We sell build-it-yourself engineering kits to schools and training centres from a catalogue.
Teachers now ask for a small quadcopter drone that a class can build, program, fly, crash and repair.

1. Volume is 1,500 kits a year. A kit without battery should cost us no more than $220 to make.
2. Students aged 12 and up assemble it with ordinary hand tools, without soldering or liquid glue. The frame must come apart and go together again for years, and leave room to attach parts of their own.
3. Crashes are certain. Any broken frame part or motor must be replaceable by itself, again without soldering.
4. It carries 0.29 kg: a battery of up to 190 g, and a student-built gripper with its load. The battery's support must take four times that payload.
5. Schools own three-cell, 11.1 V packs with XT60 plugs. On these, thrust must reach twice the loaded weight within 360 W.
6. Without battery it weighs at most 600 g. It must fit a storage tray 400 x 400 mm and 90 mm deep, ready to fly.
7. It uses the common 5-inch two-blade propellers with a 5 mm bore. Their tips must be shielded from the side all round.
8. It takes a first-person camera 14 mm wide, with M2 threads in its sides and a clear view straight ahead.
9. A student must be able to tell front from back in flight.
10. Programs load by USB with nothing taken off.
11. It flies in sports halls and over dry playing fields, never in rain.

Our works covers machining, sheet work, plastics, printing, light assembly and electronics. Regular suppliers add castings, springs, rubber, textiles, toolmaking, finishing, fasteners, motors and radio equipment.

# The design

**1. Loads first.** I allow 0.50 kg for the aircraft and 0.29 kg for the payload: 0.79 kg, or 7.75 N. Each rotor gives 1.9 N in hover and 3.9 N at twice the weight. I size the arms for 6 N a rotor, and the battery deck for 12 N, four times the payload.

**2. An X, so that the nose is free.** A plus layout has an arm and a guard ahead of the camera. With the same motor diagonal, that guard would begin 152.5 - 72 = 80.5 mm from the centre, 25 mm in front of the lens. The X has a 305 mm motor diagonal and measures 360 mm square over the guards.

**3. A building set, not a special frame.** A one-piece moulded frame would be light, but one broken arm scraps it, and it needs a large mould for 1,500 a year. Carbon-fibre plate is stiffer, but it costs far more than moulded nylon or cut ABS, so the cost aim decides against it. I use short moulded pieces with holes on a 10 mm grid: eight arm beams, two uprights and eight L-shaped transitions. An 8 mm grid would leave 0.15 mm of wall beside the 7.6 mm counterbores that the fasteners need.

**4. Quarter-turn locks in place of screws.** Screws with nuts need two tools at every joint, and threads cut in plastic wear with each rebuild. Each lock is an acetal sleeve with two barbed legs, and a glass-filled nylon pin.
- Open, the pin is 1.8 mm thick in a 3 mm slit, so each leg can close 0.6 mm. The barbs need 0.4 mm to pass a 6 mm hole.
- A quarter turn brings a 3.4 mm cam between the legs and bows each out 0.2 mm. The barbs climb a 45 degree seat and draw the stack together, with an estimated 30 N still to be tested.
- There are 40 panel locks, four long and four short.

**5. Two beams to an arm.** On a single 9.9 mm beam the motor mount could rock sideways; a pair gives it a 19.9 mm seat. At the outer root lock each beam carries 6 x (152.5 - 55.5) / 2 = 291 N mm. The section through that hole has a modulus of about 36 mm3, which gives 8 MPa. Glass-filled nylon stands roughly 100 MPa. Four holes between body and mount carry no lock, and are there for students' parts. On the outer two, parts go underneath, at most 5 mm deep without added legs: the guard's ring is only 7 mm above the beam, and the blades 11 mm.

Two locks and two screws hold each pod. With locks alone, full thrust would pull 6 x 47 / 20 / 2 = 7 N on each outer one for as long as it is held, and acetal creeps. M3 x 20 screws with lock nuts, one hole beyond the locks, take 6 x 47 / 10 / 2 = 14 N each. Under each head a 9 mm washer bears on 17 mm2 of beam round the counterbore, at 0.8 MPa from thrust. Tightening adds far more, so a torque that spares screw and beam has to be worked out. Screws and nuts are aluminium: in steel they would weigh 9 g more, and use up what the thrust sum in section 8 leaves. The beam's end hole stays free, because the motor leads cross under it.

**6. Plates cut from sheet.** Two X-shaped panels hold the beam roots between them, and a deck carries the battery. All three are 3 mm ABS, laser-cut, so they need no mould. The motor mount's tongue is also 3 mm thick, so one panel lock serves every plate joint.

**7. The deck clears the boards.** The screws of the board stack end 40 mm above the ground, and the deck's underside is at 45 mm. One hole less in the uprights would put it at 35 mm, into the screws. As a point load at mid-span, 12 N gives 12 x 60 / 4 = 180 N mm on a 75 mm3 section: 2.4 MPa. Long locks pass through both transitions and the upright. Short ones give the rear transitions a second pin, so that the towers stay square.

**8. Direct drive.** Gears would lie open to grass and grit. I choose bought 2205 outrunners of 2,300 rpm per volt, with two ball bearings each.
- At 3.9 N a 127 mm disc needs 3.9^1.5 / sqrt(2 x 1.2 x 0.0127) = 44 W of ideal power. At about half efficiency that is 88 W, or 7.9 A.
- The motor's torque constant is 60 / (2 pi x 2300) = 0.00415 N m/A. At full throttle 7.9 A thus gives 0.033 N m, and each motor's 8.1 A share of 360 W gives 0.034; the torque this propeller needs is still to be measured.
- A thrust of 6 N takes about 15 A, the peak I allow a motor.

**9. Four separate guards.** A single hoop round the aircraft would need a 360 mm mould and would be lost whole in a crash. Each guard is a flared ring on three channel-shaped spokes, with 3 mm between ring and blade tip. One mould serves all four: green in front, orange behind. White light bars on the front arms also mark the nose.

**10. Boards, plugs and wires.** A bought four-channel speed controller and our own flight board share four M3 screws on a 30.5 mm square, each board on silicone grommets, so that neither screws nor nuts touch the gyro's board. The USB socket faces rearward, at a board edge 3.5 mm beyond the deck. The receiver lies on foam between the panels. Each motor has a three-pole MR30 plug, rated 15 A, which passes through a window in the mount. The XT60 plug is the main switch. Its 3.2 mm leads are tied to the upper panel, and for flight they are drawn into a 3 mm slot in the deck's edge.

A locked part of the flight board's program alone sets the throttles; what students load can only ask it for thrust. It cuts all four motors once a rotor jams or the aircraft has tipped over.

**Making**
- Laser-cut ABS: both panels and the deck.
- Moulded glass-filled nylon: beams, uprights, transitions, mounts, guards and pins. Beams, transitions, mounts and guards have drafted walls, and pockets thin the lumps between the beam holes.
- Moulded acetal: lock sleeves, formed between two splits and stripped off a core.
- Moulded plain nylon: the camera bracket.
- Etched and placed: the flight board. Die-cut: the hook strip and the receiver pad.
- Soldered by us before packing: controller, motor and battery leads, and the camera's wires.

**Assembly and service**
1. Build the two towers. Screw guard, mount and motor into four pods from below.
2. Put the stack screws and their lower nuts in the upper panel, and screw the camera into its bracket. Lay receiver, camera bracket and beams on the lower panel, close it with the upper one and lock both.
3. Slide the towers in from the sides and lock them from below. Stick the light bars on the front arms, then lock and screw the pods on all four.
4. Fit controller, flight board and top nuts, then the plugs, then the deck.
5. Test the motors' direction before the propellers go on. Then unplug the battery, fit them and turn each by hand: it must clear the pod's screws.

To change a beam, take off the deck and that arm's pod, open the beam's three root locks and draw it out. At the rear the flight board comes off first, because its corners overhang the inner locks. On the front arms a light bar may have to move to the new beam, and the cable tie on the right one, seen from the nose, is cut and renewed.

**Check against the brief**
1. Cost: not costed; a priced parts list has to show $220 or less. Cut sheet, the shared guard mould, repeated pieces and bought motors and controller serve it.
2. Assembly: met, with screwdrivers, a 2 mm hex key, two spanners and cutters for the cable ties. Lock life is to be tested. Room for students' parts: met, by free holes in every beam.
3. Repair: met; undoing locks, screws and cable ties frees every frame part, and four screws and a plug each motor.
4. Payload support: met, with 2.4 MPa in the deck, where ABS stands roughly 40, and 3 N on each of its four corner pieces at 12 N.
5. Thrust: to be tested. The sum leaves only 0.2 A a motor, and the boards with a gripper's servo stalled draw 4 x 0.2 = 0.8 A, which is all of it. So whatever the wider guards, fuse and any root screws add must be saved elsewhere. Moreover, 360 W is 32 A, and the XT60 is rated 30 A continuous, so full climb must be short, and the flight board's program has to limit it.
6. Size: met, 360 x 360 x 75 mm over the closed strap, which leaves the wider guards at most 20 mm on each side; with a pack 35 mm high it is still under 90 mm. Mass: 505 g estimated, of 600 g allowed, to be weighed.
7. Propellers: met, 5 x 4.5 in on M5 studs. Side shielding: missed. It holds at rest, but not in a bump above about 0.4 m/s until the guards are changed.
8. Camera: met, with 14.1 mm between the cheeks and M2 screws. The guards stay outside 27 degrees either side of straight ahead, or about 14 degrees if they grow by 20 mm.
9. Front and back: marked by colour and lights; the distance at which students, colour-blind ones too, can tell them apart is to be tested.
10. USB: met, at the open rear, 3.5 mm beyond the deck.
11. Dry use: met in halls; boards and windings are open to the air. On grass it isn't shown: the blades turn only 26 mm above the ground, so a take-off mat or legs must be tried.

**Weak spots**
- About 35 N on a guard, by estimate, closes its tip gap. That is a bump at roughly 0.4 m/s; a harder one brings the ring to the blade. The guards need a wider ring and stiffer spokes, worked out for a class's crash speeds and tested with blades turning, which costs mass and some camera view.
- Acetal creeps, and a lock's clamp may settle to about 17 N. Full thrust, if held, pulls up to 291 / 20 = 15 N on each inner root lock, twice what ruled locks out on the pods, so the sleeves may yield. Screws must take that pull here too, unless a sum shows that the lower panel does; these joints are the first to test. The pods' aluminium screws can be twisted off by a forced key, and a pod takes longer to change with them.
- The pods' screws end only 2 mm under the blades. A black 25 mm stack screw put there by mistake would stand 3 mm into their path, so each propeller is turned by hand before the battery is plugged in.
- The motor leads hang free under the arms and need ties, which aren't in the model yet. The aircraft lands on its lower lock heads, so a gripper under the body needs added legs.
- The compass sits close above the speed controller, so its reading needs correcting for motor current.
- The main battery lead has no fuse. It needs one in the red lead beside the XT60, chosen to carry 32 A in climb and 60 A for seconds, yet open before a shorted lead burns. The lead must get no longer by it, or a loop could reach a rear blade.

The model that follows doesn't yet show the wider guards, the fuse or screws at the arm roots. Each of them prevents an injury, and so do the screwed pods and the motor cut-off, so we release no kit until all five are built in and tested; only the root screws may be left out, if the sum and a test show that the arms hold without them.

design.py (build123d, millimetres) builds the pieces and their assembly, and ends with product, the parts list, where each made piece names the folder of its shop programs. Its other words: bodies: what moves as one, the first standing still; joins: how the copies of a body hold; joints: a tree, each at 0 in the pose drawn; holds_by: the pair that keeps a setting, or hand, or load; stops: copies that meet at the end of a range; cables: drawn only; order: each copy with the way it comes from, and how far; show: about six seconds of the product at work; in_place: wound, tied or threaded where it sits; carries: the load of its use; yearly: how many are made in a year; spec: the ratings, loads, sizes and flows of such a product; drives: what moves each axis; tools: tool points with their payload; balances: it walks, flies, swims or balances. Part 1 of 2:

FILE: design.py
"""Educational 5-inch quadcopter: an X frame of plastic beams and quarter-turn locks, with four guarded rotors. The nose points to -y."""
import math

from build123d import *


DRAFT, CUP_DRAFT = 0.5, 1  # degrees
SLOPE, CUP_SLOPE = math.tan(math.radians(DRAFT)), math.tan(math.radians(CUP_DRAFT))
FOOTED = (Align.CENTER, Align.CENTER, Align.MIN)
HANGING = (Align.CENTER, Align.CENTER, Align.MAX)

# Building system
GRID = 10
BEAM_W = 9.9
HOLE_D = 6
CBORE_D, CBORE_DEPTH = 7.6, 2.4  # room for a lock's barbs
KEYWAY_W, KEYWAY_D = 1.4, 7.2
CORING_D, CORING_DEPTH, CORING_Y = 2, 8, 2.9  # pockets under a beam thin the lumps between its holes
ARM_HOLES, UPRIGHT_HOLES = 10, 4
TRANSITION_R, EDGE_R, LEAD_IN = 4, 0.5, 0.4
SHEET, PANEL_HOLE = 3, 7  # panels and deck; a lock's barbs pass their holes freely

# Locks: a split sleeve and a quarter-turn pin
HEAD_D, HEAD_H, FLANGE_T, CROWN_D, HEAD_TOP_D = 9.8, 2, 1.1, 8.4, 7.2
PRY_W, PRY_H, PRY_DEPTH = 3.6, 0.6, 1.1  # for a 0.5 x 3 blade
MARK_W, MARK_H, MARK_D = 0.6, 1.6, 9
RECESS_D, RECESS_FLOOR, BORE_D = 4.6, 0.7, 3.8
POCKET_D, POCKET_LIP_D, POCKET_LIP_Z = 6.1, 5.8, 1.5
SHANK_D, WAIST_D, WAIST_L, LEG_W = 5.8, 5.3, 4.4, 4.4
BARB_W, BARB_L, BARB_LAND, BARB_LEAD = 6.8, 1.15, 0.3, 0.6
SPLIT_W, SPLIT_ROOT = 3, 0.8
KEY_W, KEY_D, KEY_L = 1.1, 6.6, 1.2
SHOULDER_L, CRUSH_W = 4.9, 5.6  # the corners of CRUSH_W x LEG_W are 7.12 across, tight in a panel's hole
PIN_HEAD_H, PIN_SLOT_W, PIN_SLOT_DEPTH, EAR_W = 1.2, 0.9, 1, 1  # for an ISO 2380 blade, up to 0.8 x 4
PIN_PLAY, TIP_T, BLADE_L = 0.1, 0.9, 7  # play on the diameter
PANEL_TIP_T = 0.4  # leaves room for the gate's vestige over the opposite panel
SPREAD = 0.2  # the cam bows each leg out by this much
CAM_W, CAM_T, CAM_R, CAM_L, CAM_AT = SPLIT_W + 2 * SPREAD, 1.8, 0.6, 1.6, 2.2  # its middle lies CAM_AT short of the barbs
QUARTER = 90
GRIPS = {"Panel": SHEET + GRID - CBORE_DEPTH, "Short": 2 * GRID - CBORE_DEPTH, "Long": 3 * GRID - CBORE_DEPTH}  # the stack itself, without play

# Frame
DIAGONAL = 305
ARM = DIAGONAL / 2
ARM_ANGLES = (225, 315, 45, 135)  # front left, front right, rear right, rear left, seen from the nose
FIRST_HOLE = 35.5
ROOT_LOCKS = (FIRST_HOLE, FIRST_HOLE + 2 * GRID)
UNDER_LOCKS = (FIRST_HOLE + GRID,)
TIP_LOCKS = (FIRST_HOLE + 7 * GRID,)
TIP_SCREWS = FIRST_HOLE + 8 * GRID  # they take the pull of full thrust, under which acetal would creep
POD_SCREW_L, WASHER_D, WASHER_HOLE, WASHER_T = 20, 9, 3.2, 0.8  # the washer spans the counterbore under a beam
ROWS = (-GRID / 2, GRID / 2)
TOWER_X = 40
DECK_LOCK_X = TOWER_X - GRID
Z_LOWER = HEAD_H
Z_BEAM = Z_LOWER + SHEET + GRID / 2
Z_UPPER = Z_BEAM + GRID / 2
Z_BAY = Z_UPPER + SHEET
Z_TOWER = Z_BEAM + (UPRIGHT_HOLES - 1) * GRID
Z_DECK = Z_TOWER + GRID / 2
UPPER_X, LOWER_X, PANEL_Y, LOBE_W, LOBE_PAST, LOBE_R, WAIST_R = 34.8, 37, 33, 22, 6, 5, 3
DECK_X, DECK_Y, DECK_SIDE, DECK_END, DECK_R = 35, 25, 16, 21, 3
SLOT_X, SLOT_W, SLOT_L = 21, 3, 14
KEEPER_X, KEEPER_L, KEEPER_R = 24, 9.5, 1  # a slot in the rear edge grips both battery leads behind their plug
HOOK_W, HOOK_L, HOOK_T, PATCH_R = 13, 49, 1, 1
STRAP_W, STRAP_T = 12, 1.4
STRAP_LOOP = [(21, 3.5), (21, 7), (19, 14.5), (14.5, 22), (8, 26.2), (0, 27.5), (-8, 26.6), (-16, 23.5), (-20.5, 18.5), (-22, 12), (-21.2, 6), (-21, 3.5)]  # x, height over the deck's underside
STRAP_FLAP = [(22.2, 3.1), (22.1, 7), (20, 14.8), (15.3, 22.7), (8.4, 27.2), (0, 28.5), (-8.2, 27.6), (-17, 25.3), (-26.5, 22.5)]
STRAP_TAIL = [(-12, 25.7), (-20, 22.8), (-26.5, 19.8)]
LIGHT_FROM, LIGHT_TO, LIGHT_W, LIGHT_T = 36, 114, 3.6, 1.2
TIE_AT, TIE_W, TIE_T, TIE_HEAD = 75, 2.5, 1, 4.5
LEAD_TIE_SPAN = 14.6

# Motor mount, from the underside of its cup
Z_MOUNT = 6
CUP_D, CUP_WALL, FLOOR_T = 33, 1.7, 2.5
MOUNT_H = Z_BAY - Z_MOUNT
TONGUE_W, TONGUE_L, TONGUE_R = 24, 52.5, 5
SKIRT_T, SKIRT_L, SKIRT_DROP = 1.9, 44, 6
LEAD_GAP, LEAD_GAP_FROM = 8, 11  # the motor's leads leave under the tongue
WINDOW_W, WINDOW_H = 12.6, 8.5  # their plug passes, so that a motor is changed without soldering
EJECTORS, EJECTOR_D, EJECTOR_DEPTH = [(-20, -6), (-20, 6)], 4, 0.2
SHAFT_OPENING = 7
M3_CLEAR = 3.4

# Guard, from the underside of its hub
Z_GUARD = Z_MOUNT - FLOOR_T
HUB_D, HUB_H, HUB_WALL = 36.6, 5.5, 1.8
RING_ID, RING_OD, RING_WALL, RING_FROM, RING_TO, RING_LEAN, FLARE_R = 133, 144, 2, 18.5, 31.5, 0.3, 4.4
SPOKE_W, SPOKE_WALL, SPOKE_EDGE, SPOKE_BEND, SPOKE_R = 5.8, 2.2, 1.5, 24, 67
CHANNEL_W, FIN_OUT, HEEL_R = 2.2, 71, 6

# Propeller 5 x 4.5 in, from the underside of its hub
PROP_PITCH, ROOT_ANGLE = 114.3, 29
PROP_HUB_D, PROP_HUB_H, PROP_BORE = 12.5, 6.5, 5
TRAIL_T, TRAIL_Z, CAMBER = 0.25, 0.7, 0.035
BLADE = [(3, 4.8, -4.4, 1.8), (12, 7.6, -3.5, 1.9), (20, 11.4, -3, 1.7), (29, 13.8, -2.6, 1.6), (38, 13.8, -2.2, 1.4),
         (47, 12, -2, 1.2), (56, 8.4, -2, 0.9), (63.3, 3.6, -2, 0.6)]  # radius, leading edge, trailing edge, thickness
BLADE_ANGLES = (7, 16, 89, 94)
NUT_AF, NUT_FLANGE_D, NUT_H = 8, 10.6, 7

# Outrunner 2205, from the underside of its base
Z_MOTOR = Z_MOUNT + FLOOR_T
MOTOR_TURN = 45  # the leads leave between two screws
MOTOR_HOLES = [(8, 0), (-8, 0), (0, 9.5), (0, -9.5)]  # M3 on the 16 x 19 cross
BASE_D, BASE_T, TUBE_D, TUBE_H = 25.6, 3.5, 9.6, 11
SHAFT_D, BEARING_D, BEARING_W = 3, 8, 4  # 693ZZ
STATOR_D, STACK_H, STACK_Z, TEETH, TOOTH_W, YOKE_D, SHOE_T = 22, 5, 5.5, 12, 1.6, 12, 0.9
COIL_W, COIL_FROM, COIL_TO, COIL_END = 3.4, 6.5, 9.8, 1.2
BELL_D, BELL_WALL, BELL_FROM, BELL_TO = 27.9, 1, 4, 12
MAGNETS, AIR_GAP, MAGNET_ANGLE, MAGNET_H = 14, 0.5, 21, 6
CAP_RIM, SEAT_Z, SEAT_D, WINDOWS, STUD_D, STUD_L = 13, 17.2, 11, 6, 5, 14
THRUST_T, CLIP_T, CLIP_GROOVE = 0.3, 0.6, 2.3
Z_PROP = Z_MOTOR + SEAT_Z

# Board stack on the 30.5 mm square
STACK = 30.5
POSTS = [(x * STACK / 2, y * STACK / 2) for x in (-1, 1) for y in (-1, 1)]
STACK_HOLE = 3.2
LOCK_NUT_H = 4
GROMMET_D, GROMMET_H, GROMMET_FOOT, GROMMET_HOLE = 6, 6.5, 3.2, 4  # 7 high until the top nuts squeeze them
BOARD_T = 1.6
ESC_X, ESC_Y = 43, 41
PHASE_PADS, PHASE_PITCH = 6.5, 3  # middle pad of each motor, along the board's side
BATTERY_PAD_X = 6
Z_GROMMETS = (Z_BAY + LOCK_NUT_H, Z_BAY + LOCK_NUT_H + GROMMET_H)
Z_ESC, Z_BOARD = (z + GROMMET_FOOT for z in Z_GROMMETS)
Z_TOP_NUT = Z_GROMMETS[1] + GROMMET_H  # two threads of the screw stand out above it
BOARD_X, BOARD_FRONT, BOARD_REAR, BOARD_R = 23, -19.5, 28.5, 3
SOCKETS = {"radio": (-4.5, BOARD_REAR), "USB": (7.5, BOARD_REAR), "camera": (-8, BOARD_FRONT),
           "left light": (-15, BOARD_REAR), "right light": (15, BOARD_REAR)}  # mouths, on top of the board at its open ends
HARNESS_AT, HARNESS_RISE = (18, -4.8), 3  # this socket opens upward; its plug stands out from this height
SH_OUT, SH_IN, SH_H = 2, 0.4, 2.6  # what stands out of a socket, from the board's edge
Z_LEADS = Z_BOARD + BOARD_T + 1.6
RECEIVER_W, RECEIVER_L, RECEIVER_H, RECEIVER_Y = 22, 32, 7.5, 14
PAD_W, PAD_L, PAD_T = 18, 20, 1

# Camera
PEG_X, PEG_Y, PEG_D, PEG_BORE, BOSS_D = 10, -27.5, 5.8, 3.4, 9
CHEEK_T, CHEEK_L, CHEEK_H, WEB_T = 2.4, 17, 15.5, 2.4
CAMERA_W, CAMERA_L, CAMERA_Y, LENS_D, LENS_CAP_D, LENS_L = 14, 10, -41.5, 10, 12, 9
CAMERA_PLAY, M2_CLEAR = 0.05, 2.2
VIDEO_T, VIDEO_H, VIDEO_PITCH = 1.6, 15.5, 2.4
CAMERA_SEAMS, SEAM = (-2.5, 2.5), 0.3  # between lens holder, body and back

# Plugs: MR30 on the motor leads, XT60 on the battery lead
MR30_L, MR30_W, MR30_T, MR30_PITCH, SHEATH_L = 13, 11.4, 5.4, 3.4, 6.5
MR30_SEAMS = (-5.2, 5.2)  # behind the collar at each end
PHASE_PLUGS = [((-56, -23, 27), (55, -2, 180)), ((54, -23, 26), (-15, 10, 0)), ((58, 22, 25), (-18, 0, 0)), ((-58, 22, 24.5), (30, 3, 180))]  # place; roll, dip, heading
XT60_L, XT60_W, XT60_T, XT60_PITCH, XT60_SHEATH = 16, 16, 8.2, 7.2, 8
PHASE_D, BATTERY_D, SIGNAL_D = 1.6, 3.2, 0.9  # wires of 20, 14 and 28 AWG
BATTERY_PLUG = ((-41, 143, 11), (200, 0, 150))


def turned(points, mode=Mode.ADD):
    """Revolves an outline of (radius, z) about the axis of the piece that is being built."""
    with BuildSketch(Plane.XZ, mode=Mode.PRIVATE) as outline:
        Polygon(*points, align=None)
    return revolve(Plane.XZ * outline.sketch_local, Axis.Z, mode=mode)


def keyed_hole():
    """The system's hole through one grid unit, about its middle: four keyways, and at each end a counterbore with a seat for the barbs."""
    with BuildPart(mode=Mode.PRIVATE) as hole:
        with BuildSketch():
            Rectangle(KEYWAY_D, KEYWAY_W)
            Rectangle(KEYWAY_W, KEYWAY_D)
            Circle(HOLE_D / 2)
        extrude(amount=GRID / 2, taper=-DRAFT)
        with Locations((0, 0, GRID / 2 - CBORE_DEPTH)):
            Cone(CBORE_D / 2, CBORE_D / 2 + GRID / 3 * SLOPE, GRID / 3, align=FOOTED)
            Cone(HOLE_D / 2 - LEAD_IN, HOLE_D / 2 + LEAD_IN, 2 * LEAD_IN, align=HANGING)
        mirror(about=Plane.XY)
    return hole.part


def coring(holes):
    """The pockets between a beam's holes, open below."""
    with BuildPart(mode=Mode.PRIVATE) as pockets:
        with Locations(*[((k + 0.5) * GRID, y, -GRID / 2) for k in range(holes - 1) for y in (-CORING_Y, CORING_Y)]):
            Cone(CORING_D / 2, CORING_D / 2 - CORING_DEPTH * SLOPE, CORING_DEPTH, align=FOOTED)
    return pockets.part


def beam(holes):
    """A beam along x from its first hole, about its parting plane."""
    hole, pockets, span = keyed_hole(), coring(holes), (holes - 1) * GRID
    with BuildPart() as bar:
        with BuildSketch():
            with Locations((span / 2, 0)):
                SlotCenterToCenter(span, BEAM_W)
        extrude(amount=GRID / 2, taper=DRAFT)
        fillet(bar.edges().group_by(Axis.Z)[-1], EDGE_R)
        mirror(about=Plane.XY)
        with Locations(*[(k * GRID, 0) for k in range(holes)]):
            add(hole, mode=Mode.SUBTRACT)
        add(pockets, mode=Mode.SUBTRACT)
    return bar.part


def make_arm_beam():
    return beam(ARM_HOLES)


def make_upright():
    return beam(UPRIGHT_HOLES)


def transition_body():
    """The L of a transition: its leg runs to -y and its cube to -x."""
    half = BEAM_W / 2
    with BuildPart() as body:
        with BuildSketch() as outline:
            with BuildLine():
                Polyline((half, -GRID), (half, GRID / 2), (-GRID - half, GRID / 2), (-GRID - half, -GRID / 2), (-half, -GRID / 2), (-half, -GRID))
                ThreePointArc((-half, -GRID), (0, -GRID - half), (half, -GRID))
            make_face()
            fillet(outline.vertices().sort_by_distance((half, GRID / 2))[0], TRANSITION_R)
            fillet([*outline.vertices().group_by(Axis.X)[0], outline.vertices().sort_by_distance((-half, -GRID / 2))[0]], 0.6)
        extrude(amount=GRID / 2, taper=DRAFT)
        fillet(body.edges().group_by(Axis.Z)[-1], EDGE_R - 0.1)
        mirror(about=Plane.XY)
    return body.part


def make_transition():
    hole, body = keyed_hole(), transition_body()
    with BuildPart() as transition:
        add(body)
        with Locations((0, 0), (0, -GRID), Location((-GRID, 0, 0), (90, 0, 0))):
            add(hole, mode=Mode.SUBTRACT)
    return transition.part


def lock(grip, panel=False):
    """A headed sleeve, split into two springy legs; the head bears on z = 0, and the barbs on the hole's 45 degree seat at -grip.
    Open, the legs close and it goes in or comes out at any angle. Locked, the cam bows them tight against the hole's wall,
    and drives the barbs out along their seat, which draws the stack together with some 30 N. It is drawn unbent, as moulded."""
    bore, waist, tip = lock_bore(), WAIST_L - grip, -grip - BARB_L
    with BuildPart() as sleeve:
        with BuildSketch(Plane.XZ) as section:
            Polygon((HEAD_TOP_D / 2, HEAD_H), (0, HEAD_H), (0, -grip), (WAIST_D / 2, -grip), (WAIST_D / 2, waist - LEAD_IN), (SHANK_D / 2, waist), (SHANK_D / 2, 0),
                    (HEAD_D / 2, 0), (HEAD_D / 2, FLANGE_T), (CROWN_D / 2, FLANGE_T), align=None)
            chamfer(section.vertices().sort_by_distance((HEAD_D / 2, FLANGE_T))[0], FLANGE_T / 4)
        revolve(axis=Axis.Z)
        Box(MARK_D, MARK_W, MARK_H, align=FOOTED)  # the pin's ears point at these marks when it is locked
        with Locations((0, -HEAD_D / 2), (0, HEAD_D / 2)):
            Box(PRY_W, 2 * PRY_DEPTH, PRY_H, align=FOOTED, mode=Mode.SUBTRACT)
        if panel:
            turned([(0, 0), (BARB_W / 2, 0), (BARB_W / 2, LEAD_IN - SHOULDER_L), (SHANK_D / 2, -SHOULDER_L), (0, -SHOULDER_L)])
            with BuildSketch(Plane.XZ) as crush:
                Rectangle(CRUSH_W, SHEET, align=(Align.CENTER, Align.MAX))
                chamfer(crush.vertices().group_by(Axis.Y)[0], LEAD_IN)
            extrude(amount=LEG_W / 2, both=True)
        else:
            turned([(0, 0), (HOLE_D / 2, 0), (HOLE_D / 2, GRID - grip), (SHANK_D / 2, GRID - grip - CBORE_DEPTH), (0, GRID - grip - CBORE_DEPTH)])  # fills the holes before the last
        with BuildSketch(Plane.XZ):  # the keys sink with the barbs, and click into the next keyways as the pin drags the sleeve round
            Polygon((0, waist), (WAIST_D / 2 - PIN_PLAY, waist), (KEY_D / 2, KEY_L - grip), (KEY_D / 2, -grip), (0, -grip), align=None)
            mirror(about=Plane.YZ)
        extrude(amount=KEY_W / 2, both=True)
        for depth, inset in ((-BARB_LEAD, BARB_LEAD), (0, 0), (BARB_LAND, 0), (BARB_L, BARB_LEAD)):
            with BuildSketch(Plane.XY.offset(-grip - depth)):
                SlotOverall(BARB_W - 2 * inset, SHANK_D - 2 * inset)
        loft(ruled=True)
        add(bore, mode=Mode.SUBTRACT)
        with BuildSketch(Plane.XY.offset(-SPLIT_ROOT)):
            Rectangle(HEAD_D, HEAD_D)
            Rectangle(HEAD_D, LEG_W, mode=Mode.SUBTRACT)
            Rectangle(SPLIT_W, HEAD_D)
        extrude(amount=tip, mode=Mode.SUBTRACT)
    return sleeve.part


def lock_bore():
    """The way through a sleeve's head. Two pockets give the pin's ears a quarter turn from stop to stop, and their lip keeps an open pin in."""
    step = (POCKET_D - POCKET_LIP_D) / 2
    with BuildPart(mode=Mode.PRIVATE) as bore:
        turned([(0, HEAD_H), (POCKET_LIP_D / 2, HEAD_H), (POCKET_LIP_D / 2, POCKET_LIP_Z), (POCKET_D / 2, POCKET_LIP_Z - step), (POCKET_D / 2, RECESS_FLOOR), (0, RECESS_FLOOR)])
        with BuildSketch():
            with PolarLocations((HEAD_D + EAR_W) / math.sqrt(2), 2, -QUARTER / 2, rotate=False):
                Rectangle(HEAD_D, HEAD_D)
        extrude(amount=HEAD_H, mode=Mode.SUBTRACT)
        turned([(0, HEAD_H), (RECESS_D / 2, HEAD_H), (RECESS_D / 2, RECESS_FLOOR), (BORE_D / 2, RECESS_FLOOR), (BORE_D / 2, -SPLIT_ROOT), (0, -SPLIT_ROOT)])
    return bore.part


def lock_pin(grip, tip_t=TIP_T):
    """The quarter-turn pin, as locked. Its head is solid under the slot. The cam's corners stand 0.04 higher than its flat ends,
    so it goes over centre 15 degrees before the stop, and the legs hold it there; it takes some 0.07 N m either way.
    The stem backs the barbs, and the tip lies behind the legs' ends."""
    head, journal, stem, ear, lip = ((d - PIN_PLAY) / 2 for d in (RECESS_D, BORE_D, SPLIT_W, POCKET_D, POCKET_LIP_D))
    top, neck, tip = RECESS_FLOOR + PIN_HEAD_H, PIN_PLAY - SPLIT_ROOT, -grip - BARB_L - PIN_PLAY
    end, lead = tip - tip_t, min(LEAD_IN, tip_t / 2)
    with BuildPart() as pin:
        turned([(0, top), (lip, top), (lip, POCKET_LIP_Z - PIN_PLAY / 2), (ear, POCKET_LIP_Z - PIN_PLAY / 2 + lip - ear), (lip, RECESS_FLOOR), (0, RECESS_FLOOR)])
        Box(HEAD_D, EAR_W, HEAD_H, align=FOOTED, mode=Mode.INTERSECT)
        turned([(0, top), (head, top), (head, RECESS_FLOOR), (journal, RECESS_FLOOR), (journal, neck + LEAD_IN), (stem, neck), (stem, tip),
                (journal, tip), (journal, end + lead), (journal - lead, end), (0, end)])
        with BuildSketch(Plane.YZ):
            for side in (-1, 1):  # open, these flats leave the legs room to close
                Polygon((side * CAM_T / 2, end), (side * BORE_D, end), (side * BORE_D, BLADE_L + CAM_T - grip), (side * stem, BLADE_L + CAM_T - grip),
                        (side * CAM_T / 2, BLADE_L - CAM_T - grip), align=None)
        extrude(amount=BORE_D, both=True, mode=Mode.SUBTRACT)
        with BuildSketch(Plane.XY.offset(CAM_AT - grip)):
            RectangleRounded(CAM_W, CAM_T, CAM_R)
        extrude(amount=CAM_L / 2, both=True)
        with Locations((0, 0, top)):
            Box(PIN_SLOT_W, HEAD_D, PIN_SLOT_DEPTH, align=HANGING, mode=Mode.SUBTRACT)
    return pin.part


def make_panel_lock():
    return lock(GRIPS["Panel"], panel=True)


def make_short_lock():
    return lock(GRIPS["Short"])


def make_long_lock():
    return lock(GRIPS["Long"])


def make_panel_pin():
    return lock_pin(GRIPS["Panel"], PANEL_TIP_T)


def make_short_pin():
    return lock_pin(GRIPS["Short"])


def make_long_pin():
    return lock_pin(GRIPS["Long"])


def on_arm(k, along, across=0, z=0):
    """A place on arm k, with x pointing outward."""
    return Rot(0, 0, ARM_ANGLES[k]) * Pos(along, across, z)


def four(x, y):
    return [(x * i, y * j) for i in (-1, 1) for j in (-1, 1)]


def x_panel(half_width, locks, more_holes, more_d):
    """A plate with a lobe along each arm, holed for the arms' locks and, at both ends, for the camera bracket's pegs."""
    with BuildPart() as panel:
        with BuildSketch() as outline:
            Rectangle(2 * half_width, 2 * PANEL_Y)
            for angle in ARM_ANGLES[:2]:
                RectangleRounded(2 * (locks[-1] + LOBE_PAST), LOBE_W, LOBE_R, rotation=angle)
            corners = [*four(half_width, half_width - LOBE_W / math.sqrt(2)), *four(PANEL_Y - LOBE_W / math.sqrt(2), PANEL_Y)]
            fillet([outline.vertices().sort_by_distance(corner)[0] for corner in corners], WAIST_R)
        extrude(amount=SHEET)
        with Locations(*[on_arm(k, r, row) for k in range(4) for r in locks for row in ROWS]):
            Hole(PANEL_HOLE / 2)
        with Locations(*four(PEG_X, PEG_Y)):
            Hole(HOLE_D / 2)
        with Locations(*more_holes):
            Hole(more_d / 2)
    return panel.part


def make_upper_panel():
    return x_panel(UPPER_X, ROOT_LOCKS, POSTS, STACK_HOLE)


def make_lower_panel():
    return x_panel(LOWER_X, UNDER_LOCKS, [*four(DECK_LOCK_X, GRID), *POSTS], PANEL_HOLE)  # a key reaches the stack screws from below


def make_deck():
    with BuildPart() as deck:
        with BuildSketch() as outline:
            Polygon((DECK_X, -DECK_SIDE), (DECK_X, DECK_SIDE), (DECK_END, DECK_Y), (-DECK_END, DECK_Y),
                    (-DECK_X, DECK_SIDE), (-DECK_X, -DECK_SIDE), (-DECK_END, -DECK_Y), (DECK_END, -DECK_Y), align=None)
            fillet(outline.vertices(), DECK_R)
            with Locations((-SLOT_X, 0), (SLOT_X, 0)):
                SlotOverall(SLOT_L, SLOT_W, rotation=90, mode=Mode.SUBTRACT)
            with Locations((KEEPER_X, DECK_Y)):
                SlotOverall(2 * KEEPER_L, SLOT_W, rotation=90, mode=Mode.SUBTRACT)
            fillet(outline.vertices().sort_by_distance((KEEPER_X + SLOT_W, DECK_Y))[0], KEEPER_R)
        extrude(amount=SHEET)
        with Locations(*four(DECK_LOCK_X, GRID)):
            Hole(PANEL_HOLE / 2)
    return deck.part


def die_cut(width, length, thickness):
    with BuildPart() as patch:
        with BuildSketch():
            RectangleRounded(width, length, PATCH_R)
        extrude(amount=thickness)
    return patch.part


def make_hook_strip():
    return die_cut(HOOK_W, HOOK_L, HOOK_T)


def make_receiver_pad():
    return die_cut(PAD_W, PAD_L, PAD_T)


def motor_holes():
    """The motor's screws, in the frame of its mount and guard."""
    return [Rot(0, 0, MOTOR_TURN) * Pos(x, y) for x, y in MOTOR_HOLES]


def cup_room():
    """What the mould's core leaves in a mount: the room for the motor, and the seats of two ejector pins."""
    top = CUP_D / 2 - CUP_WALL
    bottom = top - (MOUNT_H - FLOOR_T) * CUP_SLOPE
    with BuildSketch(Plane.XZ, mode=Mode.PRIVATE) as section:
        Polygon((0, FLOOR_T), (bottom, FLOOR_T), (top, MOUNT_H - LEAD_IN), (top + LEAD_IN, MOUNT_H), (0, MOUNT_H), align=None)
        fillet(section.vertices().sort_by_distance((bottom, FLOOR_T))[0], CUP_WALL / 2)
    with BuildPart(mode=Mode.PRIVATE) as room:
        revolve(Plane.XZ * section.sketch_local, Axis.Z)
        with Locations(*[(x, y, MOUNT_H) for x, y in EJECTORS]):
            Cylinder(EJECTOR_D / 2, EJECTOR_DEPTH, align=HANGING)
    return room.part


def make_motor_mount():
    """A cup for the motor, and a tongue toward -x that lies on both beams between two tapering skirts."""
    under, room = MOUNT_H - SHEET, cup_room()
    with BuildPart() as mount:
        with BuildSketch(Plane.XZ):
            Polygon((0, MOUNT_H), (-TONGUE_L, MOUNT_H), (-TONGUE_L, under), (-SKIRT_L, under), (-CUP_D / 3, under - SKIRT_DROP), (0, under - SKIRT_DROP), align=None)
        extrude(amount=TONGUE_W, both=True)
        with BuildSketch(Plane.XY.offset(MOUNT_H)):
            with Locations((-TONGUE_L / 2 + TONGUE_R, 0)):
                RectangleRounded(TONGUE_L + 2 * TONGUE_R, TONGUE_W, TONGUE_R)
        extrude(amount=-MOUNT_H, taper=DRAFT, mode=Mode.INTERSECT)
        with BuildSketch(Plane.XY.offset(under)):
            Rectangle(3 * TONGUE_L, TONGUE_W - 2 * SKIRT_T)
        extrude(amount=-under, taper=-DRAFT, mode=Mode.SUBTRACT)
        Cone(CUP_D / 2 - MOUNT_H * CUP_SLOPE, CUP_D / 2, MOUNT_H, align=FOOTED)
        chamfer(mount.edges().group_by(Axis.Z)[0], 2 * LEAD_IN)
        add(room, mode=Mode.SUBTRACT)
        with BuildSketch():
            with Locations((-LEAD_GAP_FROM - LEAD_GAP / 2, 0)):
                Rectangle(LEAD_GAP, WINDOW_W)
        extrude(amount=WINDOW_H, taper=DRAFT, mode=Mode.SUBTRACT)
        with Locations(*[(r - ARM, row) for r in TIP_LOCKS for row in ROWS]):
            Hole(PANEL_HOLE / 2)
        with Locations(*[(TIP_SCREWS - ARM, row) for row in ROWS], *motor_holes()):
            Hole(M3_CLEAR / 2)
        Hole(SHAFT_OPENING / 2)
    return mount.part


def spoke_side(depth, inner_end, outer_end):
    """Side view of a spoke from depth under its crest downward: level at the hub, then curving up to the ring."""
    radius, centre = SPOKE_R + depth, HUB_H + SPOKE_R
    with BuildSketch(mode=Mode.PRIVATE) as side:
        with BuildLine():
            end = (outer_end, centre - math.sqrt(radius**2 - (outer_end - SPOKE_BEND) ** 2))
            Polyline(end, (outer_end, -1), (inner_end, -1), (inner_end, HUB_H - depth), (SPOKE_BEND, HUB_H - depth))
            RadiusArc((SPOKE_BEND, HUB_H - depth), end, -radius)
        make_face()
    return side.sketch


def guard_spoke():
    """A channel, open below, whose two walls run on up the ring's outside as fins."""
    wall_mid, flare_z = RING_ID / 2 + RING_LEAN + RING_WALL / 2, RING_TO - FLARE_R
    mid_r, lean = FLARE_R - RING_WALL / 2, RING_TO * SLOPE
    start = HUB_D / 2 - HUB_WALL / 2
    crest, below, hollow = spoke_side(0, start, wall_mid), spoke_side(HUB_H, 0, FIN_OUT + 1), spoke_side(SPOKE_WALL, HUB_D / 2, wall_mid + 0.1)
    with BuildPart(mode=Mode.PRIVATE) as channel:
        with BuildSketch(Plane.XZ):
            add(hollow)
            with Locations((wall_mid + 0.1, -1)):
                Rectangle(GRID, RING_TO + 1, align=Align.MIN)
        extrude(amount=SPOKE_W, both=True)
        with BuildSketch(Plane.YZ):
            Trapezoid(CHANNEL_W, RING_TO, 90 - DRAFT, align=(Align.CENTER, Align.MIN))
        extrude(amount=RING_OD, mode=Mode.INTERSECT)
    with BuildPart(mode=Mode.PRIVATE) as spoke:
        extrude(Plane.XZ * crest, amount=SPOKE_W / 2, both=True)
        fillet(spoke.edges().filter_by(lambda e: min(v.Z for v in e.vertices()) > 0 and abs(e.center().Y) > 1), SPOKE_EDGE)
        with BuildSketch(Plane.XZ):
            Polygon((wall_mid, 0), (FIN_OUT, 0), (FIN_OUT, flare_z + mid_r), (wall_mid + 0.3 * mid_r, flare_z + 0.7 * mid_r), (wall_mid, flare_z), align=None)
        extrude(amount=SPOKE_W / 2, both=True)
        extrude(Plane.XZ * below, amount=SPOKE_W, both=True, mode=Mode.SUBTRACT)
        fillet(spoke.edges().filter_by(Axis.Y).group_by(Axis.X)[-1].sort_by(Axis.Z)[0], HEEL_R)
        with BuildSketch(Plane.YZ):
            Polygon((SPOKE_W / 2 - lean, 0), (SPOKE_W / 2, RING_TO), (-SPOKE_W / 2, RING_TO), (lean - SPOKE_W / 2, 0), align=None)
        extrude(amount=RING_OD, mode=Mode.INTERSECT)
        add(channel.part, mode=Mode.SUBTRACT)
    return spoke.part


def make_guard():
    """A flared ring on three spokes, and a hub that takes the mount's cup; the arm comes in from -x."""
    inner, flare_z, spoke = RING_ID / 2, RING_TO - FLARE_R, guard_spoke()
    lip, rim = inner + RING_LEAN + FLARE_R, HUB_D / 2 - HUB_WALL
    with BuildPart() as guard:
        with BuildSketch(Plane.XZ) as section:
            with BuildLine():
                Polyline((inner + RING_LEAN + RING_WALL, flare_z), (inner + RING_WALL, RING_FROM), (inner, RING_FROM), (inner + RING_LEAN, flare_z))
                RadiusArc((inner + RING_LEAN, flare_z), (lip, RING_TO), FLARE_R)
                Polyline((lip, RING_TO), (RING_OD / 2, RING_TO), (RING_OD / 2, RING_TO - RING_WALL), (lip, RING_TO - RING_WALL))
                RadiusArc((inner + RING_LEAN + RING_WALL, flare_z), (lip, RING_TO - RING_WALL), FLARE_R - RING_WALL)
            make_face()
            fillet(section.vertices().group_by(Axis.X)[-1], RING_WALL / 3)
            Polygon((0, 0), (HUB_D / 2 - HUB_H * CUP_SLOPE, 0), (HUB_D / 2, HUB_H), (rim, HUB_H), (rim - (HUB_H - FLOOR_T) * CUP_SLOPE, FLOOR_T), (0, FLOOR_T), align=None)
            fillet([section.vertices().sort_by_distance(corner)[0] for corner in ((HUB_D / 2, 0), (rim, FLOOR_T))], HUB_WALL / 2)
            chamfer(section.vertices().sort_by_distance((rim, HUB_H))[0], LEAD_IN)
        revolve(axis=Axis.Z)
        with PolarLocations(0, 3):
            add(spoke)
        with BuildSketch():
            with Locations((-LEAD_GAP_FROM - LEAD_GAP, 0)):
                Rectangle(2 * LEAD_GAP, LEAD_GAP)
        extrude(amount=HUB_H, taper=-DRAFT, mode=Mode.SUBTRACT)
        with Locations(*motor_holes()):
            Hole(M3_CLEAR / 2)
    return guard.part


def make_camera_bracket():
    """Two pegged bosses that lie between the panels, and two cheeks for a 14 mm camera; about its parting plane."""
    back, cheek_x = -PANEL_Y - 0.2, CAMERA_W / 2 + CAMERA_PLAY + CHEEK_T / 2
    with BuildPart() as peg:
        Cone(PEG_D / 2 + GRID / 2 * SLOPE, PEG_D / 2 - SHEET * SLOPE, GRID / 2 + SHEET, align=FOOTED)
        chamfer(peg.edges().group_by(Axis.Z)[-1], LEAD_IN)
    with BuildPart() as bracket:
        with BuildSketch():
            with Locations((-PEG_X, PEG_Y), (PEG_X, PEG_Y)):
                Circle(BOSS_D / 2)
            with Locations((0, back + WEB_T / 2 - 0.3)):
                Rectangle(2 * cheek_x + CHEEK_T + 1, WEB_T + 0.6)
        extrude(amount=GRID / 2, both=True, taper=DRAFT)
        with BuildSketch():
            with Locations((-cheek_x, back - CHEEK_L / 2), (cheek_x, back - CHEEK_L / 2)):
                RectangleRounded(CHEEK_T, CHEEK_L, 0.5)
        extrude(amount=CHEEK_H / 2, both=True, taper=DRAFT)
        with Locations(*[Location((side * PEG_X, PEG_Y, 0), (tilt, 0, 0)) for side in (-1, 1) for tilt in (0, 180)]):
            add(peg.part)
        with BuildSketch():
            with Locations((-PEG_X, PEG_Y), (PEG_X, PEG_Y)):
                Circle(PEG_BORE / 2)
        extrude(amount=GRID, both=True, taper=-DRAFT, mode=Mode.SUBTRACT)
        with Locations(Location((0, CAMERA_Y, 0), (0, 90, 0))):
            Hole(M2_CLEAR / 2)
    return bracket.part


def make_flight_board():
    with BuildPart() as board:
        with BuildSketch():
            with Locations((0, (BOARD_FRONT + BOARD_REAR) / 2)):
                RectangleRounded(2 * BOARD_X, BOARD_REAR - BOARD_FRONT, BOARD_R)
        extrude(amount=BOARD_T)
        with Locations(*POSTS):
            Hole(GROMMET_HOLE / 2)
    return board.part


# ---- Bought: the motor

def ring(outer, inner, height, z=0):
    with BuildPart() as tube:
        with BuildSketch(Plane.XY.offset(z)):
            Circle(outer / 2)
            Circle(inner / 2, mode=Mode.SUBTRACT)
        extrude(amount=height)
    return tube.part


def make_motor_base():
    with BuildPart() as base:
        with BuildSketch():
            Circle(BASE_D / 2)
            with PolarLocations(BASE_D / 2, 4, 45):
                Circle(BASE_D / 5, mode=Mode.SUBTRACT)  # air and leads pass between the four arms
        extrude(amount=BASE_T)
        Cylinder(TUBE_D / 2, TUBE_H, align=FOOTED)
        with Locations((0, 0, 0), (0, 0, TUBE_H - BEARING_W)):
            Cylinder(BEARING_D / 2, BEARING_W, align=FOOTED, mode=Mode.SUBTRACT)
        Hole(BEARING_D / 2 - 0.6)
        with Locations(*MOTOR_HOLES):
            Hole(3 / 2)
    return base.part


def make_stator_stack():
    with BuildPart() as stack:
        with BuildSketch(Plane.XY.offset(STACK_Z)):
            Circle(STATOR_D / 2)
            Circle(STATOR_D / 2 - SHOE_T, mode=Mode.SUBTRACT)
            with PolarLocations(STATOR_D / 2, TEETH, 180 / TEETH):
                Rectangle(4 * SHOE_T, 1.4, mode=Mode.SUBTRACT)
            with PolarLocations((STATOR_D + YOKE_D) / 4 - SHOE_T / 2, TEETH):
                Rectangle((STATOR_D - YOKE_D) / 2, TOOTH_W)
            Circle(YOKE_D / 2)
            Circle(TUBE_D / 2, mode=Mode.SUBTRACT)
        extrude(amount=STACK_H)
    return stack.part


def make_windings():
    """Twelve coils, and the ring of their crossovers under the stack."""
    with BuildPart() as windings:
        with BuildSketch(Plane.YZ.offset(COIL_FROM)):
            with Locations((0, STACK_Z + STACK_H / 2)):
                RectangleRounded(COIL_W, STACK_H + 2 * COIL_END, COIL_END)
                Rectangle(TOOTH_W, STACK_H, mode=Mode.SUBTRACT)
        coil = extrude(amount=COIL_TO - COIL_FROM, mode=Mode.PRIVATE)
        with PolarLocations(0, TEETH):
            add(coil)
        turned([(COIL_FROM - 0.8, STACK_Z - 1), (COIL_FROM + 0.6, STACK_Z - 1), (COIL_FROM + 0.6, STACK_Z - 0.2), (COIL_FROM - 0.8, STACK_Z - 0.2)])
    return windings.part


def make_bearing_outer_ring():
    return ring(BEARING_D, 4.7, BEARING_W)  # with its balls and shields


def make_bearing_inner_ring():
    return ring(4.5, SHAFT_D, BEARING_W)


def make_flux_ring():
    return ring(BELL_D, BELL_D - 2 * BELL_WALL, BELL_TO - BELL_FROM, BELL_FROM)


def make_magnet():
    with BuildPart() as magnet:
        with BuildSketch(Plane.XZ):
            with Locations((STATOR_D / 2 + AIR_GAP, STACK_Z + STACK_H / 2)):
                Rectangle((BELL_D - STATOR_D) / 2 - BELL_WALL - AIR_GAP, MAGNET_H, align=(Align.MIN, Align.CENTER))
        revolve(axis=Axis.Z, revolution_arc=MAGNET_ANGLE)
    return magnet.part


def make_bell_cap():
    """A spoked cone with a spigot in the flux ring, a serrated seat and the M5 stud."""
    outer, spigot, top = BELL_D / 2, BELL_D / 2 - BELL_WALL, SEAT_Z + STUD_L
    with BuildPart() as cap:
        turned([(SHAFT_D / 2, TUBE_H), (2.2, TUBE_H), (2.2, TUBE_H + 0.6), (3.5, TUBE_H + 0.6), (4.5, SEAT_Z - 3), (spigot - 1.4, BELL_TO + 0.2),
                (spigot - 1.4, BELL_TO - 1), (spigot, BELL_TO - 1), (spigot, BELL_TO), (outer, BELL_TO), (outer, CAP_RIM - 0.3), (outer - 1, CAP_RIM + 0.4),
                (SEAT_D / 2, SEAT_Z - 1.2), (SEAT_D / 2, SEAT_Z), (STUD_D / 2, SEAT_Z), (STUD_D / 2, top - 0.5), (STUD_D / 2 - 0.5, top), (0, top),
                (0, SEAT_Z - 0.5), (SHAFT_D / 2, SEAT_Z - 0.5)])
        with BuildSketch(Plane.XY.offset(TUBE_H)) as window:
            with PolarLocations(0, WINDOWS):
                Polygon((5.8, -2), (11, -4.1), (11, 4.1), (5.8, 2), align=None)
            fillet(window.vertices(), 0.7)
        extrude(amount=SEAT_Z - TUBE_H, mode=Mode.SUBTRACT)
        with Locations((0, 0, SEAT_Z)):
            with PolarLocations(4.4, 12):
                Box(3, 0.5, 0.6, mode=Mode.SUBTRACT)  # serrations grip the propeller's hub
    return cap.part


def make_motor_shaft():
    groove, end = -THRUST_T - CLIP_T, -THRUST_T - CLIP_T - 0.8
    with BuildPart() as shaft:
        turned([(0, end), (SHAFT_D / 2, end), (SHAFT_D / 2, groove), (CLIP_GROOVE / 2, groove), (CLIP_GROOVE / 2, -THRUST_T), (SHAFT_D / 2, -THRUST_T),
                (SHAFT_D / 2, SEAT_Z - 0.5), (0, SEAT_Z - 0.5)])
    return shaft.part


def make_thrust_washer():
    return ring(4.4, SHAFT_D, THRUST_T, -THRUST_T)


def make_shaft_clip():
    with BuildPart() as clip:
        with BuildSketch(Plane.XY.offset(-THRUST_T)):
            Circle(2.8)
            Circle(CLIP_GROOVE / 2, mode=Mode.SUBTRACT)
            Polygon((0, 0.7), (0, -0.7), (3, -1.5), (3, 1.5), align=None, mode=Mode.SUBTRACT)
        extrude(amount=-CLIP_T)
    return clip.part


# ---- Bought: propellers

def aerofoil(radius, lead, trail, thickness):
    """A cambered NACA four-digit section as (y, z), from the trailing edge over the round nose and back; the pitch sets its angle."""
    angle = min(math.atan(PROP_PITCH / (2 * math.pi * radius)), math.radians(ROOT_ANGLE))
    chord, points = (lead - trail) / math.cos(angle), []
    for k in range(-8, 9):
        x = (1 - math.cos(k * math.pi / 8)) / 2
        half = 5 * thickness * (0.2969 * math.sqrt(x) - 0.126 * x - 0.3516 * x**2 + 0.2843 * x**3 - 0.1036 * x**4) + x * TRAIL_T / 2
        point = Vector(chord * (1 - x), 4 * CAMBER * chord * x * (1 - x) - math.copysign(half, k))
        points.append(point.rotate(Axis.Z, math.degrees(angle)) + Vector(trail, TRAIL_Z))
    return points


def make_left_propeller():
    """Turns anticlockwise, seen from above."""
    with BuildPart() as propeller:
        for row in BLADE:
            points = aerofoil(*row)
            with BuildSketch(Plane.YZ.offset(row[0])):
                with BuildLine():
                    Spline(*points)
                    Line(points[-1], points[0])
                make_face()
        blade = loft()
        add(blade, rotation=(0, 0, 180))
        with BuildSketch(Plane.XZ) as hub:
            Polygon((PROP_BORE / 2, LEAD_IN), (PROP_BORE / 2 + LEAD_IN, 0), (PROP_HUB_D / 2, 0), (PROP_HUB_D / 2, PROP_HUB_H), (PROP_BORE / 2, PROP_HUB_H), align=None)  # bore for the M5 stud
            fillet(hub.vertices().group_by(Axis.X)[-1], LEAD_IN)
        revolve(axis=Axis.Z)
    return propeller.part


def make_right_propeller():
    """Turns clockwise, seen from above."""
    left = make_left_propeller()
    with BuildPart() as propeller:
        add(left)
        mirror(about=Plane.XZ, mode=Mode.REPLACE)
    return propeller.part


# ---- Bought: fasteners

def make_propeller_nut():
    with BuildPart() as nut:
        with BuildSketch():
            RegularPolygon(NUT_AF / 2, 6, major_radius=False)
        extrude(amount=NUT_H - 2.2)
        turned([(0, 0), (NUT_FLANGE_D / 2, 0), (NUT_FLANGE_D / 2, 0.8), (NUT_AF / 2 - 0.1, 1.6), (NUT_AF / 2 - 0.1, NUT_H), (0, NUT_H)])
        fillet(nut.edges().group_by(Axis.Z)[-1], 1.1)
        Hole(STUD_D / 2)
    return nut.part


def screw(d, length, head_d, head_h, key=0):
    with BuildPart() as body:
        with BuildSketch(Plane.XZ):
            with BuildLine():
                Polyline((0.4 * d, head_h), (0, head_h), (0, -length), (0.38 * d, -length), (d / 2, 0.12 * d - length), (d / 2, 0), (head_d / 2, 0), (head_d / 2, head_h / 6))
                RadiusArc((head_d / 2, head_h / 6), (0.4 * d, head_h), -head_d / 2)
            make_face()
        revolve(axis=Axis.Z)
        with BuildSketch(Plane.XY.offset(head_h)):
            if key:
                RegularPolygon(key / 2, 6, major_radius=False)
            else:
                with PolarLocations(0, 2, angular_range=180):
                    Rectangle(d, d / 4)  # cross recess
        extrude(amount=-0.6 * head_h, mode=Mode.SUBTRACT)
    return body.part


def make_motor_screw():
    return screw(3, 8, 5.7, 1.65, 2)


def make_stack_screw():
    return screw(3, 25, 5.7, 1.65, 2)


def make_pod_screw():
    return screw(3, POD_SCREW_L, 5.7, 1.65, 2)


def make_pod_washer():
    return ring(WASHER_D, WASHER_HOLE, WASHER_T)


def make_pod_nut():
    return make_stack_nut()


def make_camera_screw():
    return screw(2, 5, 4, 1.6)


def make_stack_nut():
    with BuildPart() as nut:
        with BuildSketch():
            RegularPolygon(5.5 / 2, 6, major_radius=False)
        extrude(amount=2.4)
        with Locations((0, 0, 2.4)):
            Cone(2.6, 2.2, LOCK_NUT_H - 2.4, align=FOOTED)
        Hole(3 / 2)
    return nut.part


def make_grommet():
    """Its waist is snug in the board and on the screw, so that only silicone joins the two."""
    with BuildPart() as grommet:
        with BuildSketch(Plane.XZ) as section:
            Polygon((3 / 2, 0), (GROMMET_D / 2, 0), (GROMMET_D / 2, GROMMET_FOOT), (GROMMET_HOLE / 2, GROMMET_FOOT), (GROMMET_HOLE / 2, GROMMET_FOOT + BOARD_T),
                    (GROMMET_D / 2, GROMMET_FOOT + BOARD_T), (GROMMET_D / 2, GROMMET_H), (3 / 2, GROMMET_H), align=None)
            fillet([section.vertices().sort_by_distance((GROMMET_D / 2, z))[0] for z in (0, GROMMET_H)], LEAD_IN)
        revolve(axis=Axis.Z)
    return grommet.part


def make_board_grommet():
    return make_grommet()


def strap_layer(points, thickness):
    """The edge of a length of webbing that runs through points."""
    middle = Edge.make_spline([Vector(*p) for p in points])
    spots = [(middle @ (k / 12), (middle % (k / 12)).rotate(Axis.Z, 90) * thickness / 2) for k in range(13)]
    sides = [[at + normal * side for at, normal in spots] for side in (-1, 1)]
    with BuildSketch(mode=Mode.PRIVATE) as layer:
        with BuildLine():
            Spline(*sides[0])
            Line(sides[0][-1], sides[1][-1])
            Spline(*sides[1][::-1])
            Line(sides[1][0], sides[0][0])
        make_face()
    return layer.sketch


def make_strap():
    """A hook-and-loop strap through both slots of the deck, closed on itself with its ends standing off."""
    layers = [strap_layer(points, STRAP_T) for points in (STRAP_LOOP, STRAP_FLAP, STRAP_TAIL)]
    with BuildPart() as strap:
        with BuildSketch(Plane.XZ) as section:
            with Locations((0, -STRAP_T)):
                Rectangle(2 * SLOT_X + STRAP_T + 0.2, 2 * SHEET, align=(Align.CENTER, Align.MIN))
            fillet(section.vertices().group_by(Axis.Y)[0], STRAP_T)
            Rectangle(2 * SLOT_X - STRAP_T - 0.2, 2 * SHEET, align=(Align.CENTER, Align.MIN), mode=Mode.SUBTRACT)
            add(layers)
        extrude(amount=STRAP_W / 2, both=True)
    return strap.part


def zip_tie(width, height, head_at):
    """Drawn round a bundle that runs along x, with its head on the +y side."""
    with BuildPart() as tie:
        with BuildSketch(Plane.YZ):
            RectangleRounded(width + 2 * TIE_T, height + 2 * TIE_T, TIE_T)
            Rectangle(width, height, mode=Mode.SUBTRACT)
        extrude(amount=TIE_W / 2, both=True)
        with Locations((0, (width + TIE_HEAD) / 2, head_at)):
            Box(TIE_HEAD, TIE_HEAD - TIE_T, TIE_HEAD)
    return tie.part


def make_cable_tie():
    """Round both beams and the light bar."""
    return zip_tie(GRID + BEAM_W + LIGHT_T, GRID, GRID / 4)


def make_lead_tie():
    """Through the upper panel's rear holes and over the battery leads, so that a pull on them spares the pads"""
    return zip_tie(SHEET + BATTERY_D, LEAD_TIE_SPAN, LEAD_TIE_SPAN / 2)


# ---- Bought: electrics

def make_light_bar():
    with BuildPart() as bar:
        with BuildSketch():
            SlotOverall(LIGHT_TO - LIGHT_FROM, LIGHT_W)
        extrude(amount=LIGHT_T)
        fillet(bar.edges().group_by(Axis.Z)[-1], LIGHT_T / 2)
    return bar.part

def make_speed_controller():
    """Four channels on one board: twelve MOSFETs on each side, three pads for each motor, battery pads under the rear edge."""
    with BuildPart() as board:
        with BuildSketch():
            RectangleRounded(ESC_X, ESC_Y, 3)
        extrude(amount=BOARD_T)
        with Locations(*POSTS):
            Hole(GROMMET_HOLE / 2)
        with Locations((-13.5, 0, BOARD_T / 2), (13.5, 0, BOARD_T / 2)):
            with GridLocations(1, 3.8, 1, 6):
                Box(6, 3.3, BOARD_T + 2)
        with Locations((0, 0, BOARD_T / 2)):
            with GridLocations(10, 12, 2, 2):
                Box(5, 5, BOARD_T + 1.8)  # a processor above and a gate driver below, for each channel
        with Locations((0, -12.5, BOARD_T), (0, 12.5, BOARD_T)):
            with GridLocations(2.6, 1, 7, 1):
                Box(1.6, 3.2, 1.6, align=FOOTED)
        with Locations(*[(x, y + k * PHASE_PITCH, BOARD_T) for x, y in four(ESC_X / 2 - 2, PHASE_PADS) for k in (-1, 0, 1)]):
            Box(3.6, 2.2, 1.2, align=FOOTED)
        with Locations(*[(side * BATTERY_PAD_X, ESC_Y / 2 - 2.5) for side in (-1, 1)]):
            Box(5, 4.6, 1.5, align=HANGING)
    return board.part


def make_controller_socket():
    """JST-SH, eight ways, with its plug in it."""
    with BuildPart() as socket:
        Box(11, 4.3, 3, align=FOOTED)
        with Locations((0, -3, 0.4)):
            Box(10, 2, 2.2, align=FOOTED)
    return socket.part


def lead_plug(ways):
    """The grip of a JST-SH plug, toward +x from the board's edge; a rib keys it."""
    with BuildPart() as plug:
        with Locations(((SH_OUT - SH_IN) / 2, 0, 0)):
            Box(SH_OUT + SH_IN, ways + 1, SH_H)
            with Locations((0, 0, -SH_H / 2)):
                Box(SH_OUT + SH_IN, ways / 2, 0.6)
    return plug.part


def make_harness_plug():
    return lead_plug(8)


def make_radio_plug():
    return lead_plug(10)


def make_supply_plug():
    return lead_plug(2)


def make_capacitor():
    with BuildPart() as can:
        with Locations(Location((0, 1.5, -0.4), (-90, 0, 0))):
            Cylinder(4, 14, align=FOOTED)
        fillet(can.edges().filter_by(GeomType.CIRCLE), 0.6)
        with Locations((-1.75, -0.5, 0.4), (1.75, -0.5, 0.4)):
            Box(0.8, 5, 0.8)
    return can.part


def make_receiver():
    with BuildPart() as case:
        Box(RECEIVER_W, RECEIVER_L, RECEIVER_H, align=FOOTED)
        fillet(case.edges().filter_by(Axis.Z), 2)
        with Locations((0, RECEIVER_L / 2, RECEIVER_H / 2)):
            Box(12, 4, 3)  # ten-way plug
    return case.part


def make_camera():
    with BuildPart() as camera:
        Box(CAMERA_W, CAMERA_L, CAMERA_W)
        fillet(camera.edges().filter_by(Axis.Y), 1)
        for y in CAMERA_SEAMS:
            with BuildSketch(Plane.XZ.offset(-y)):
                Rectangle(CAMERA_W, CAMERA_W)
                RectangleRounded(CAMERA_W - 2 * SEAM, CAMERA_W - 2 * SEAM, 1, mode=Mode.SUBTRACT)
            extrude(amount=SEAM, mode=Mode.SUBTRACT)
        with BuildSketch(Plane.XZ.offset(CAMERA_L / 2)):
            Circle(LENS_D / 2)
        extrude(amount=LENS_L)
        with Locations(*[Location((side * CAMERA_W / 2, 0, 0), (0, side * 90, 0)) for side in (-1, 1)]):
            Cylinder(1, 3.5, align=HANGING, mode=Mode.SUBTRACT)  # M2
    return camera.part


def make_lens_cap():
    with BuildPart() as cap:
        with BuildSketch(Plane.XZ.offset(CAMERA_L / 2 + LENS_L + 1)):
            Circle(LENS_CAP_D / 2)
        extrude(amount=-5)
        fillet(cap.edges().group_by(Axis.Y)[0], 0.8)
        with BuildSketch(Plane.XZ.offset(CAMERA_L / 2)):
            Circle(LENS_D / 2)
        extrude(amount=LENS_L, mode=Mode.SUBTRACT)
    return cap.part


def make_video_transmitter():
    with BuildPart() as board:
        with Locations((0, (CAMERA_L + VIDEO_T) / 2, -CAMERA_W / 2)):
            Box(CAMERA_W - 0.4, VIDEO_T, VIDEO_H, align=FOOTED)
        with Locations((0, (CAMERA_L + VIDEO_T) / 2, VIDEO_H - CAMERA_W / 2)):
            with GridLocations(VIDEO_PITCH, 1, 5, 1):
                Box(1.2, 1.2, 0.6, align=FOOTED)  # solder pads
    return board.part


def plug_shell(start, end, width, thickness, radius):
    with BuildPart() as shell:
        with BuildSketch(Plane.YZ.offset(start)):
            RectangleRounded(width, thickness, radius)
        extrude(amount=end - start)
    return shell.part


def make_phase_plug():
    """An MR30 pair, mated, along x."""
    with BuildPart() as plug:
        add(plug_shell(-MR30_L / 2, MR30_L / 2, MR30_W, MR30_T, 1.8))
        with Locations((0, 0, MR30_T / 2), (0, 0, -MR30_T / 2)):
            Box(MR30_L - 5, MR30_W - 5, 0.5, mode=Mode.SUBTRACT)  # grips
        for x in MR30_SEAMS:
            with BuildSketch(Plane.YZ.offset(x)):
                Rectangle(MR30_W, MR30_T)
                RectangleRounded(MR30_W - 2 * SEAM, MR30_T - 2 * SEAM, 1.5, mode=Mode.SUBTRACT)
            extrude(amount=SEAM, both=True, mode=Mode.SUBTRACT)
    return plug.part


def make_phase_sheath():
    with BuildPart() as sheath:
        add(plug_shell(MR30_L / 2, MR30_L / 2 + SHEATH_L, MR30_W - 0.4, MR30_T - 0.4, 1.8))
        chamfer(sheath.edges().group_by(Axis.X)[-1], 0.6)
        with BuildSketch(Plane.YZ.offset(MR30_L / 2 + 1)):
            with GridLocations(MR30_PITCH, 1, 3, 1):
                Circle(1.1)
        extrude(amount=SHEATH_L, mode=Mode.SUBTRACT)
    return sheath.part


def make_battery_plug():
    """XT60, male, along x: a shroud keyed by two bevels, round two pins."""
    with BuildPart() as plug:
        with BuildSketch(Plane.YZ) as outline:
            Rectangle(XT60_W, XT60_T)
            chamfer(outline.vertices().group_by(Axis.X)[0], 2.5)
        extrude(amount=XT60_L)
        with BuildSketch(Plane.YZ.offset(XT60_L / 2)):
            offset(outline.sketch_local, -0.8, kind=Kind.INTERSECTION)
            with GridLocations(XT60_PITCH, 1, 2, 1):
                Circle(1.75, mode=Mode.SUBTRACT)
        extrude(amount=XT60_L / 2, mode=Mode.SUBTRACT)
    return plug.part


def make_battery_sheath():
    with BuildPart() as sheath:
        add(plug_shell(-XT60_SHEATH, 0, XT60_W - 1, XT60_T - 0.4, 2))
        with BuildSketch(Plane.YZ.offset(-1)):
            with GridLocations(XT60_PITCH, 1, 2, 1):
                Circle(1.9)
        extrude(amount=-XT60_SHEATH, mode=Mode.SUBTRACT)
    return sheath.part


# ---- Places

def hanging(place, angles):
    roll, dip, heading = angles
    return Pos(*place) * Rot(0, 0, heading) * Rot(0, dip, 0) * Rot(roll, 0, 0)


UPSIDE_DOWN = Rot(180, 0, 0)
SIDES = (-1, 1)
ARMS = range(4)
MOTORS = [on_arm(k, ARM, 0, Z_MOTOR) * Rot(0, 0, MOTOR_TURN) for k in ARMS]
PROPELLERS = [Pos(*on_arm(k, ARM, 0, Z_PROP).position) * Rot(0, 0, BLADE_ANGLES[k]) for k in ARMS]
BELLS = [place * Pos(0, 0, -SEAT_Z) * Rot(0, 0, 24) for place in PROPELLERS]
BEARINGS = [Pos(0, 0, 0), Pos(0, 0, TUBE_H - BEARING_W)]
TRANSITIONS = [Pos(side * TOWER_X, y, z) * Rot(0, 0, 90 - side * 90) * Rot(tilt, 0, 0) for side in SIDES for z, tilt in ((Z_BEAM, -90), (Z_TOWER, 90)) for y in (-GRID, GRID)]
PANEL_LOCKS = [  # place, and the piece that the barbs catch in
    *((on_arm(k, r, row, Z_BAY), f"Arm beam-{2 * k + n}") for radii in (ROOT_LOCKS, TIP_LOCKS) for k in ARMS for r in radii for n, row in enumerate(ROWS, 1)),
    *((on_arm(k, r, row, Z_LOWER) * UPSIDE_DOWN, f"Arm beam-{2 * k + n}") for k in ARMS for r in UNDER_LOCKS for n, row in enumerate(ROWS, 1)),
    *((Pos(x, y, Z_LOWER) * UPSIDE_DOWN, f"Transition-{n}") for (x, y), n in zip(four(DECK_LOCK_X, GRID), (1, 2, 5, 6))),
    *((Pos(x, y, Z_DECK + SHEET), f"Transition-{n}") for (x, y), n in zip(four(DECK_LOCK_X, GRID), (3, 4, 7, 8)))]
LOCK_PLACES = {"Panel": [place * Rot(0, 0, 90) for place, _ in PANEL_LOCKS],  # legs side by side, so that an arm loads them edgewise
               **{size: [Pos(side * TOWER_X, 1.5 * GRID, z) * Rot(-90, 0, 0) for side in SIDES for z in levels]
                  for size, levels in (("Long", (Z_BEAM, Z_TOWER)), ("Short", (Z_BEAM + GRID, Z_TOWER - GRID)))}}  # the short ones end in the uprights and keep the towers square
LIGHTS = [on_arm(k, (LIGHT_FROM + LIGHT_TO) / 2, side * (GRID + BEAM_W) / 2, Z_BEAM) * Rot(-side * 90, 0, 0) for k, side in ((0, 1), (1, -1))]
POD_SCREWS = [on_arm(k, TIP_SCREWS, row, Z_BEAM - GRID / 2) for k in ARMS for row in ROWS]  # on the beams' underside
PLUGS = [hanging(*plug) for plug in PHASE_PLUGS]
XT60 = hanging(*BATTERY_PLUG)
CAMERA = Pos(0, CAMERA_Y, Z_BEAM)
LEADS = {**{name: Pos(x, y, Z_LEADS) * Rot(0, 0, math.copysign(90, y)) for name, (x, y) in SOCKETS.items()},
         "controller": Pos(*HARNESS_AT, Z_BOARD + BOARD_T + HARNESS_RISE + SH_IN) * Rot(0, -90, 0)}
SUPPLIED = ("camera", "left light", "right light")

if __name__ == "__main__":
    arm_beam, upright, transition = make_arm_beam(), make_upright(), make_transition()
    panel_lock, short_lock, long_lock = make_panel_lock(), make_short_lock(), make_long_lock()
    panel_pin, short_pin, long_pin = make_panel_pin(), make_short_pin(), make_long_pin()
    mount, guard, left_propeller, right_propeller = make_motor_mount(), make_guard(), make_left_propeller(), make_right_propeller()
    base, stack, windings, outer_ring, inner_ring = make_motor_base(), make_stator_stack(), make_windings(), make_bearing_outer_ring(), make_bearing_inner_ring()
    cap, flux_ring, magnet, shaft, washer, clip = make_bell_cap(), make_flux_ring(), make_magnet(), make_motor_shaft(), make_thrust_washer(), make_shaft_clip()
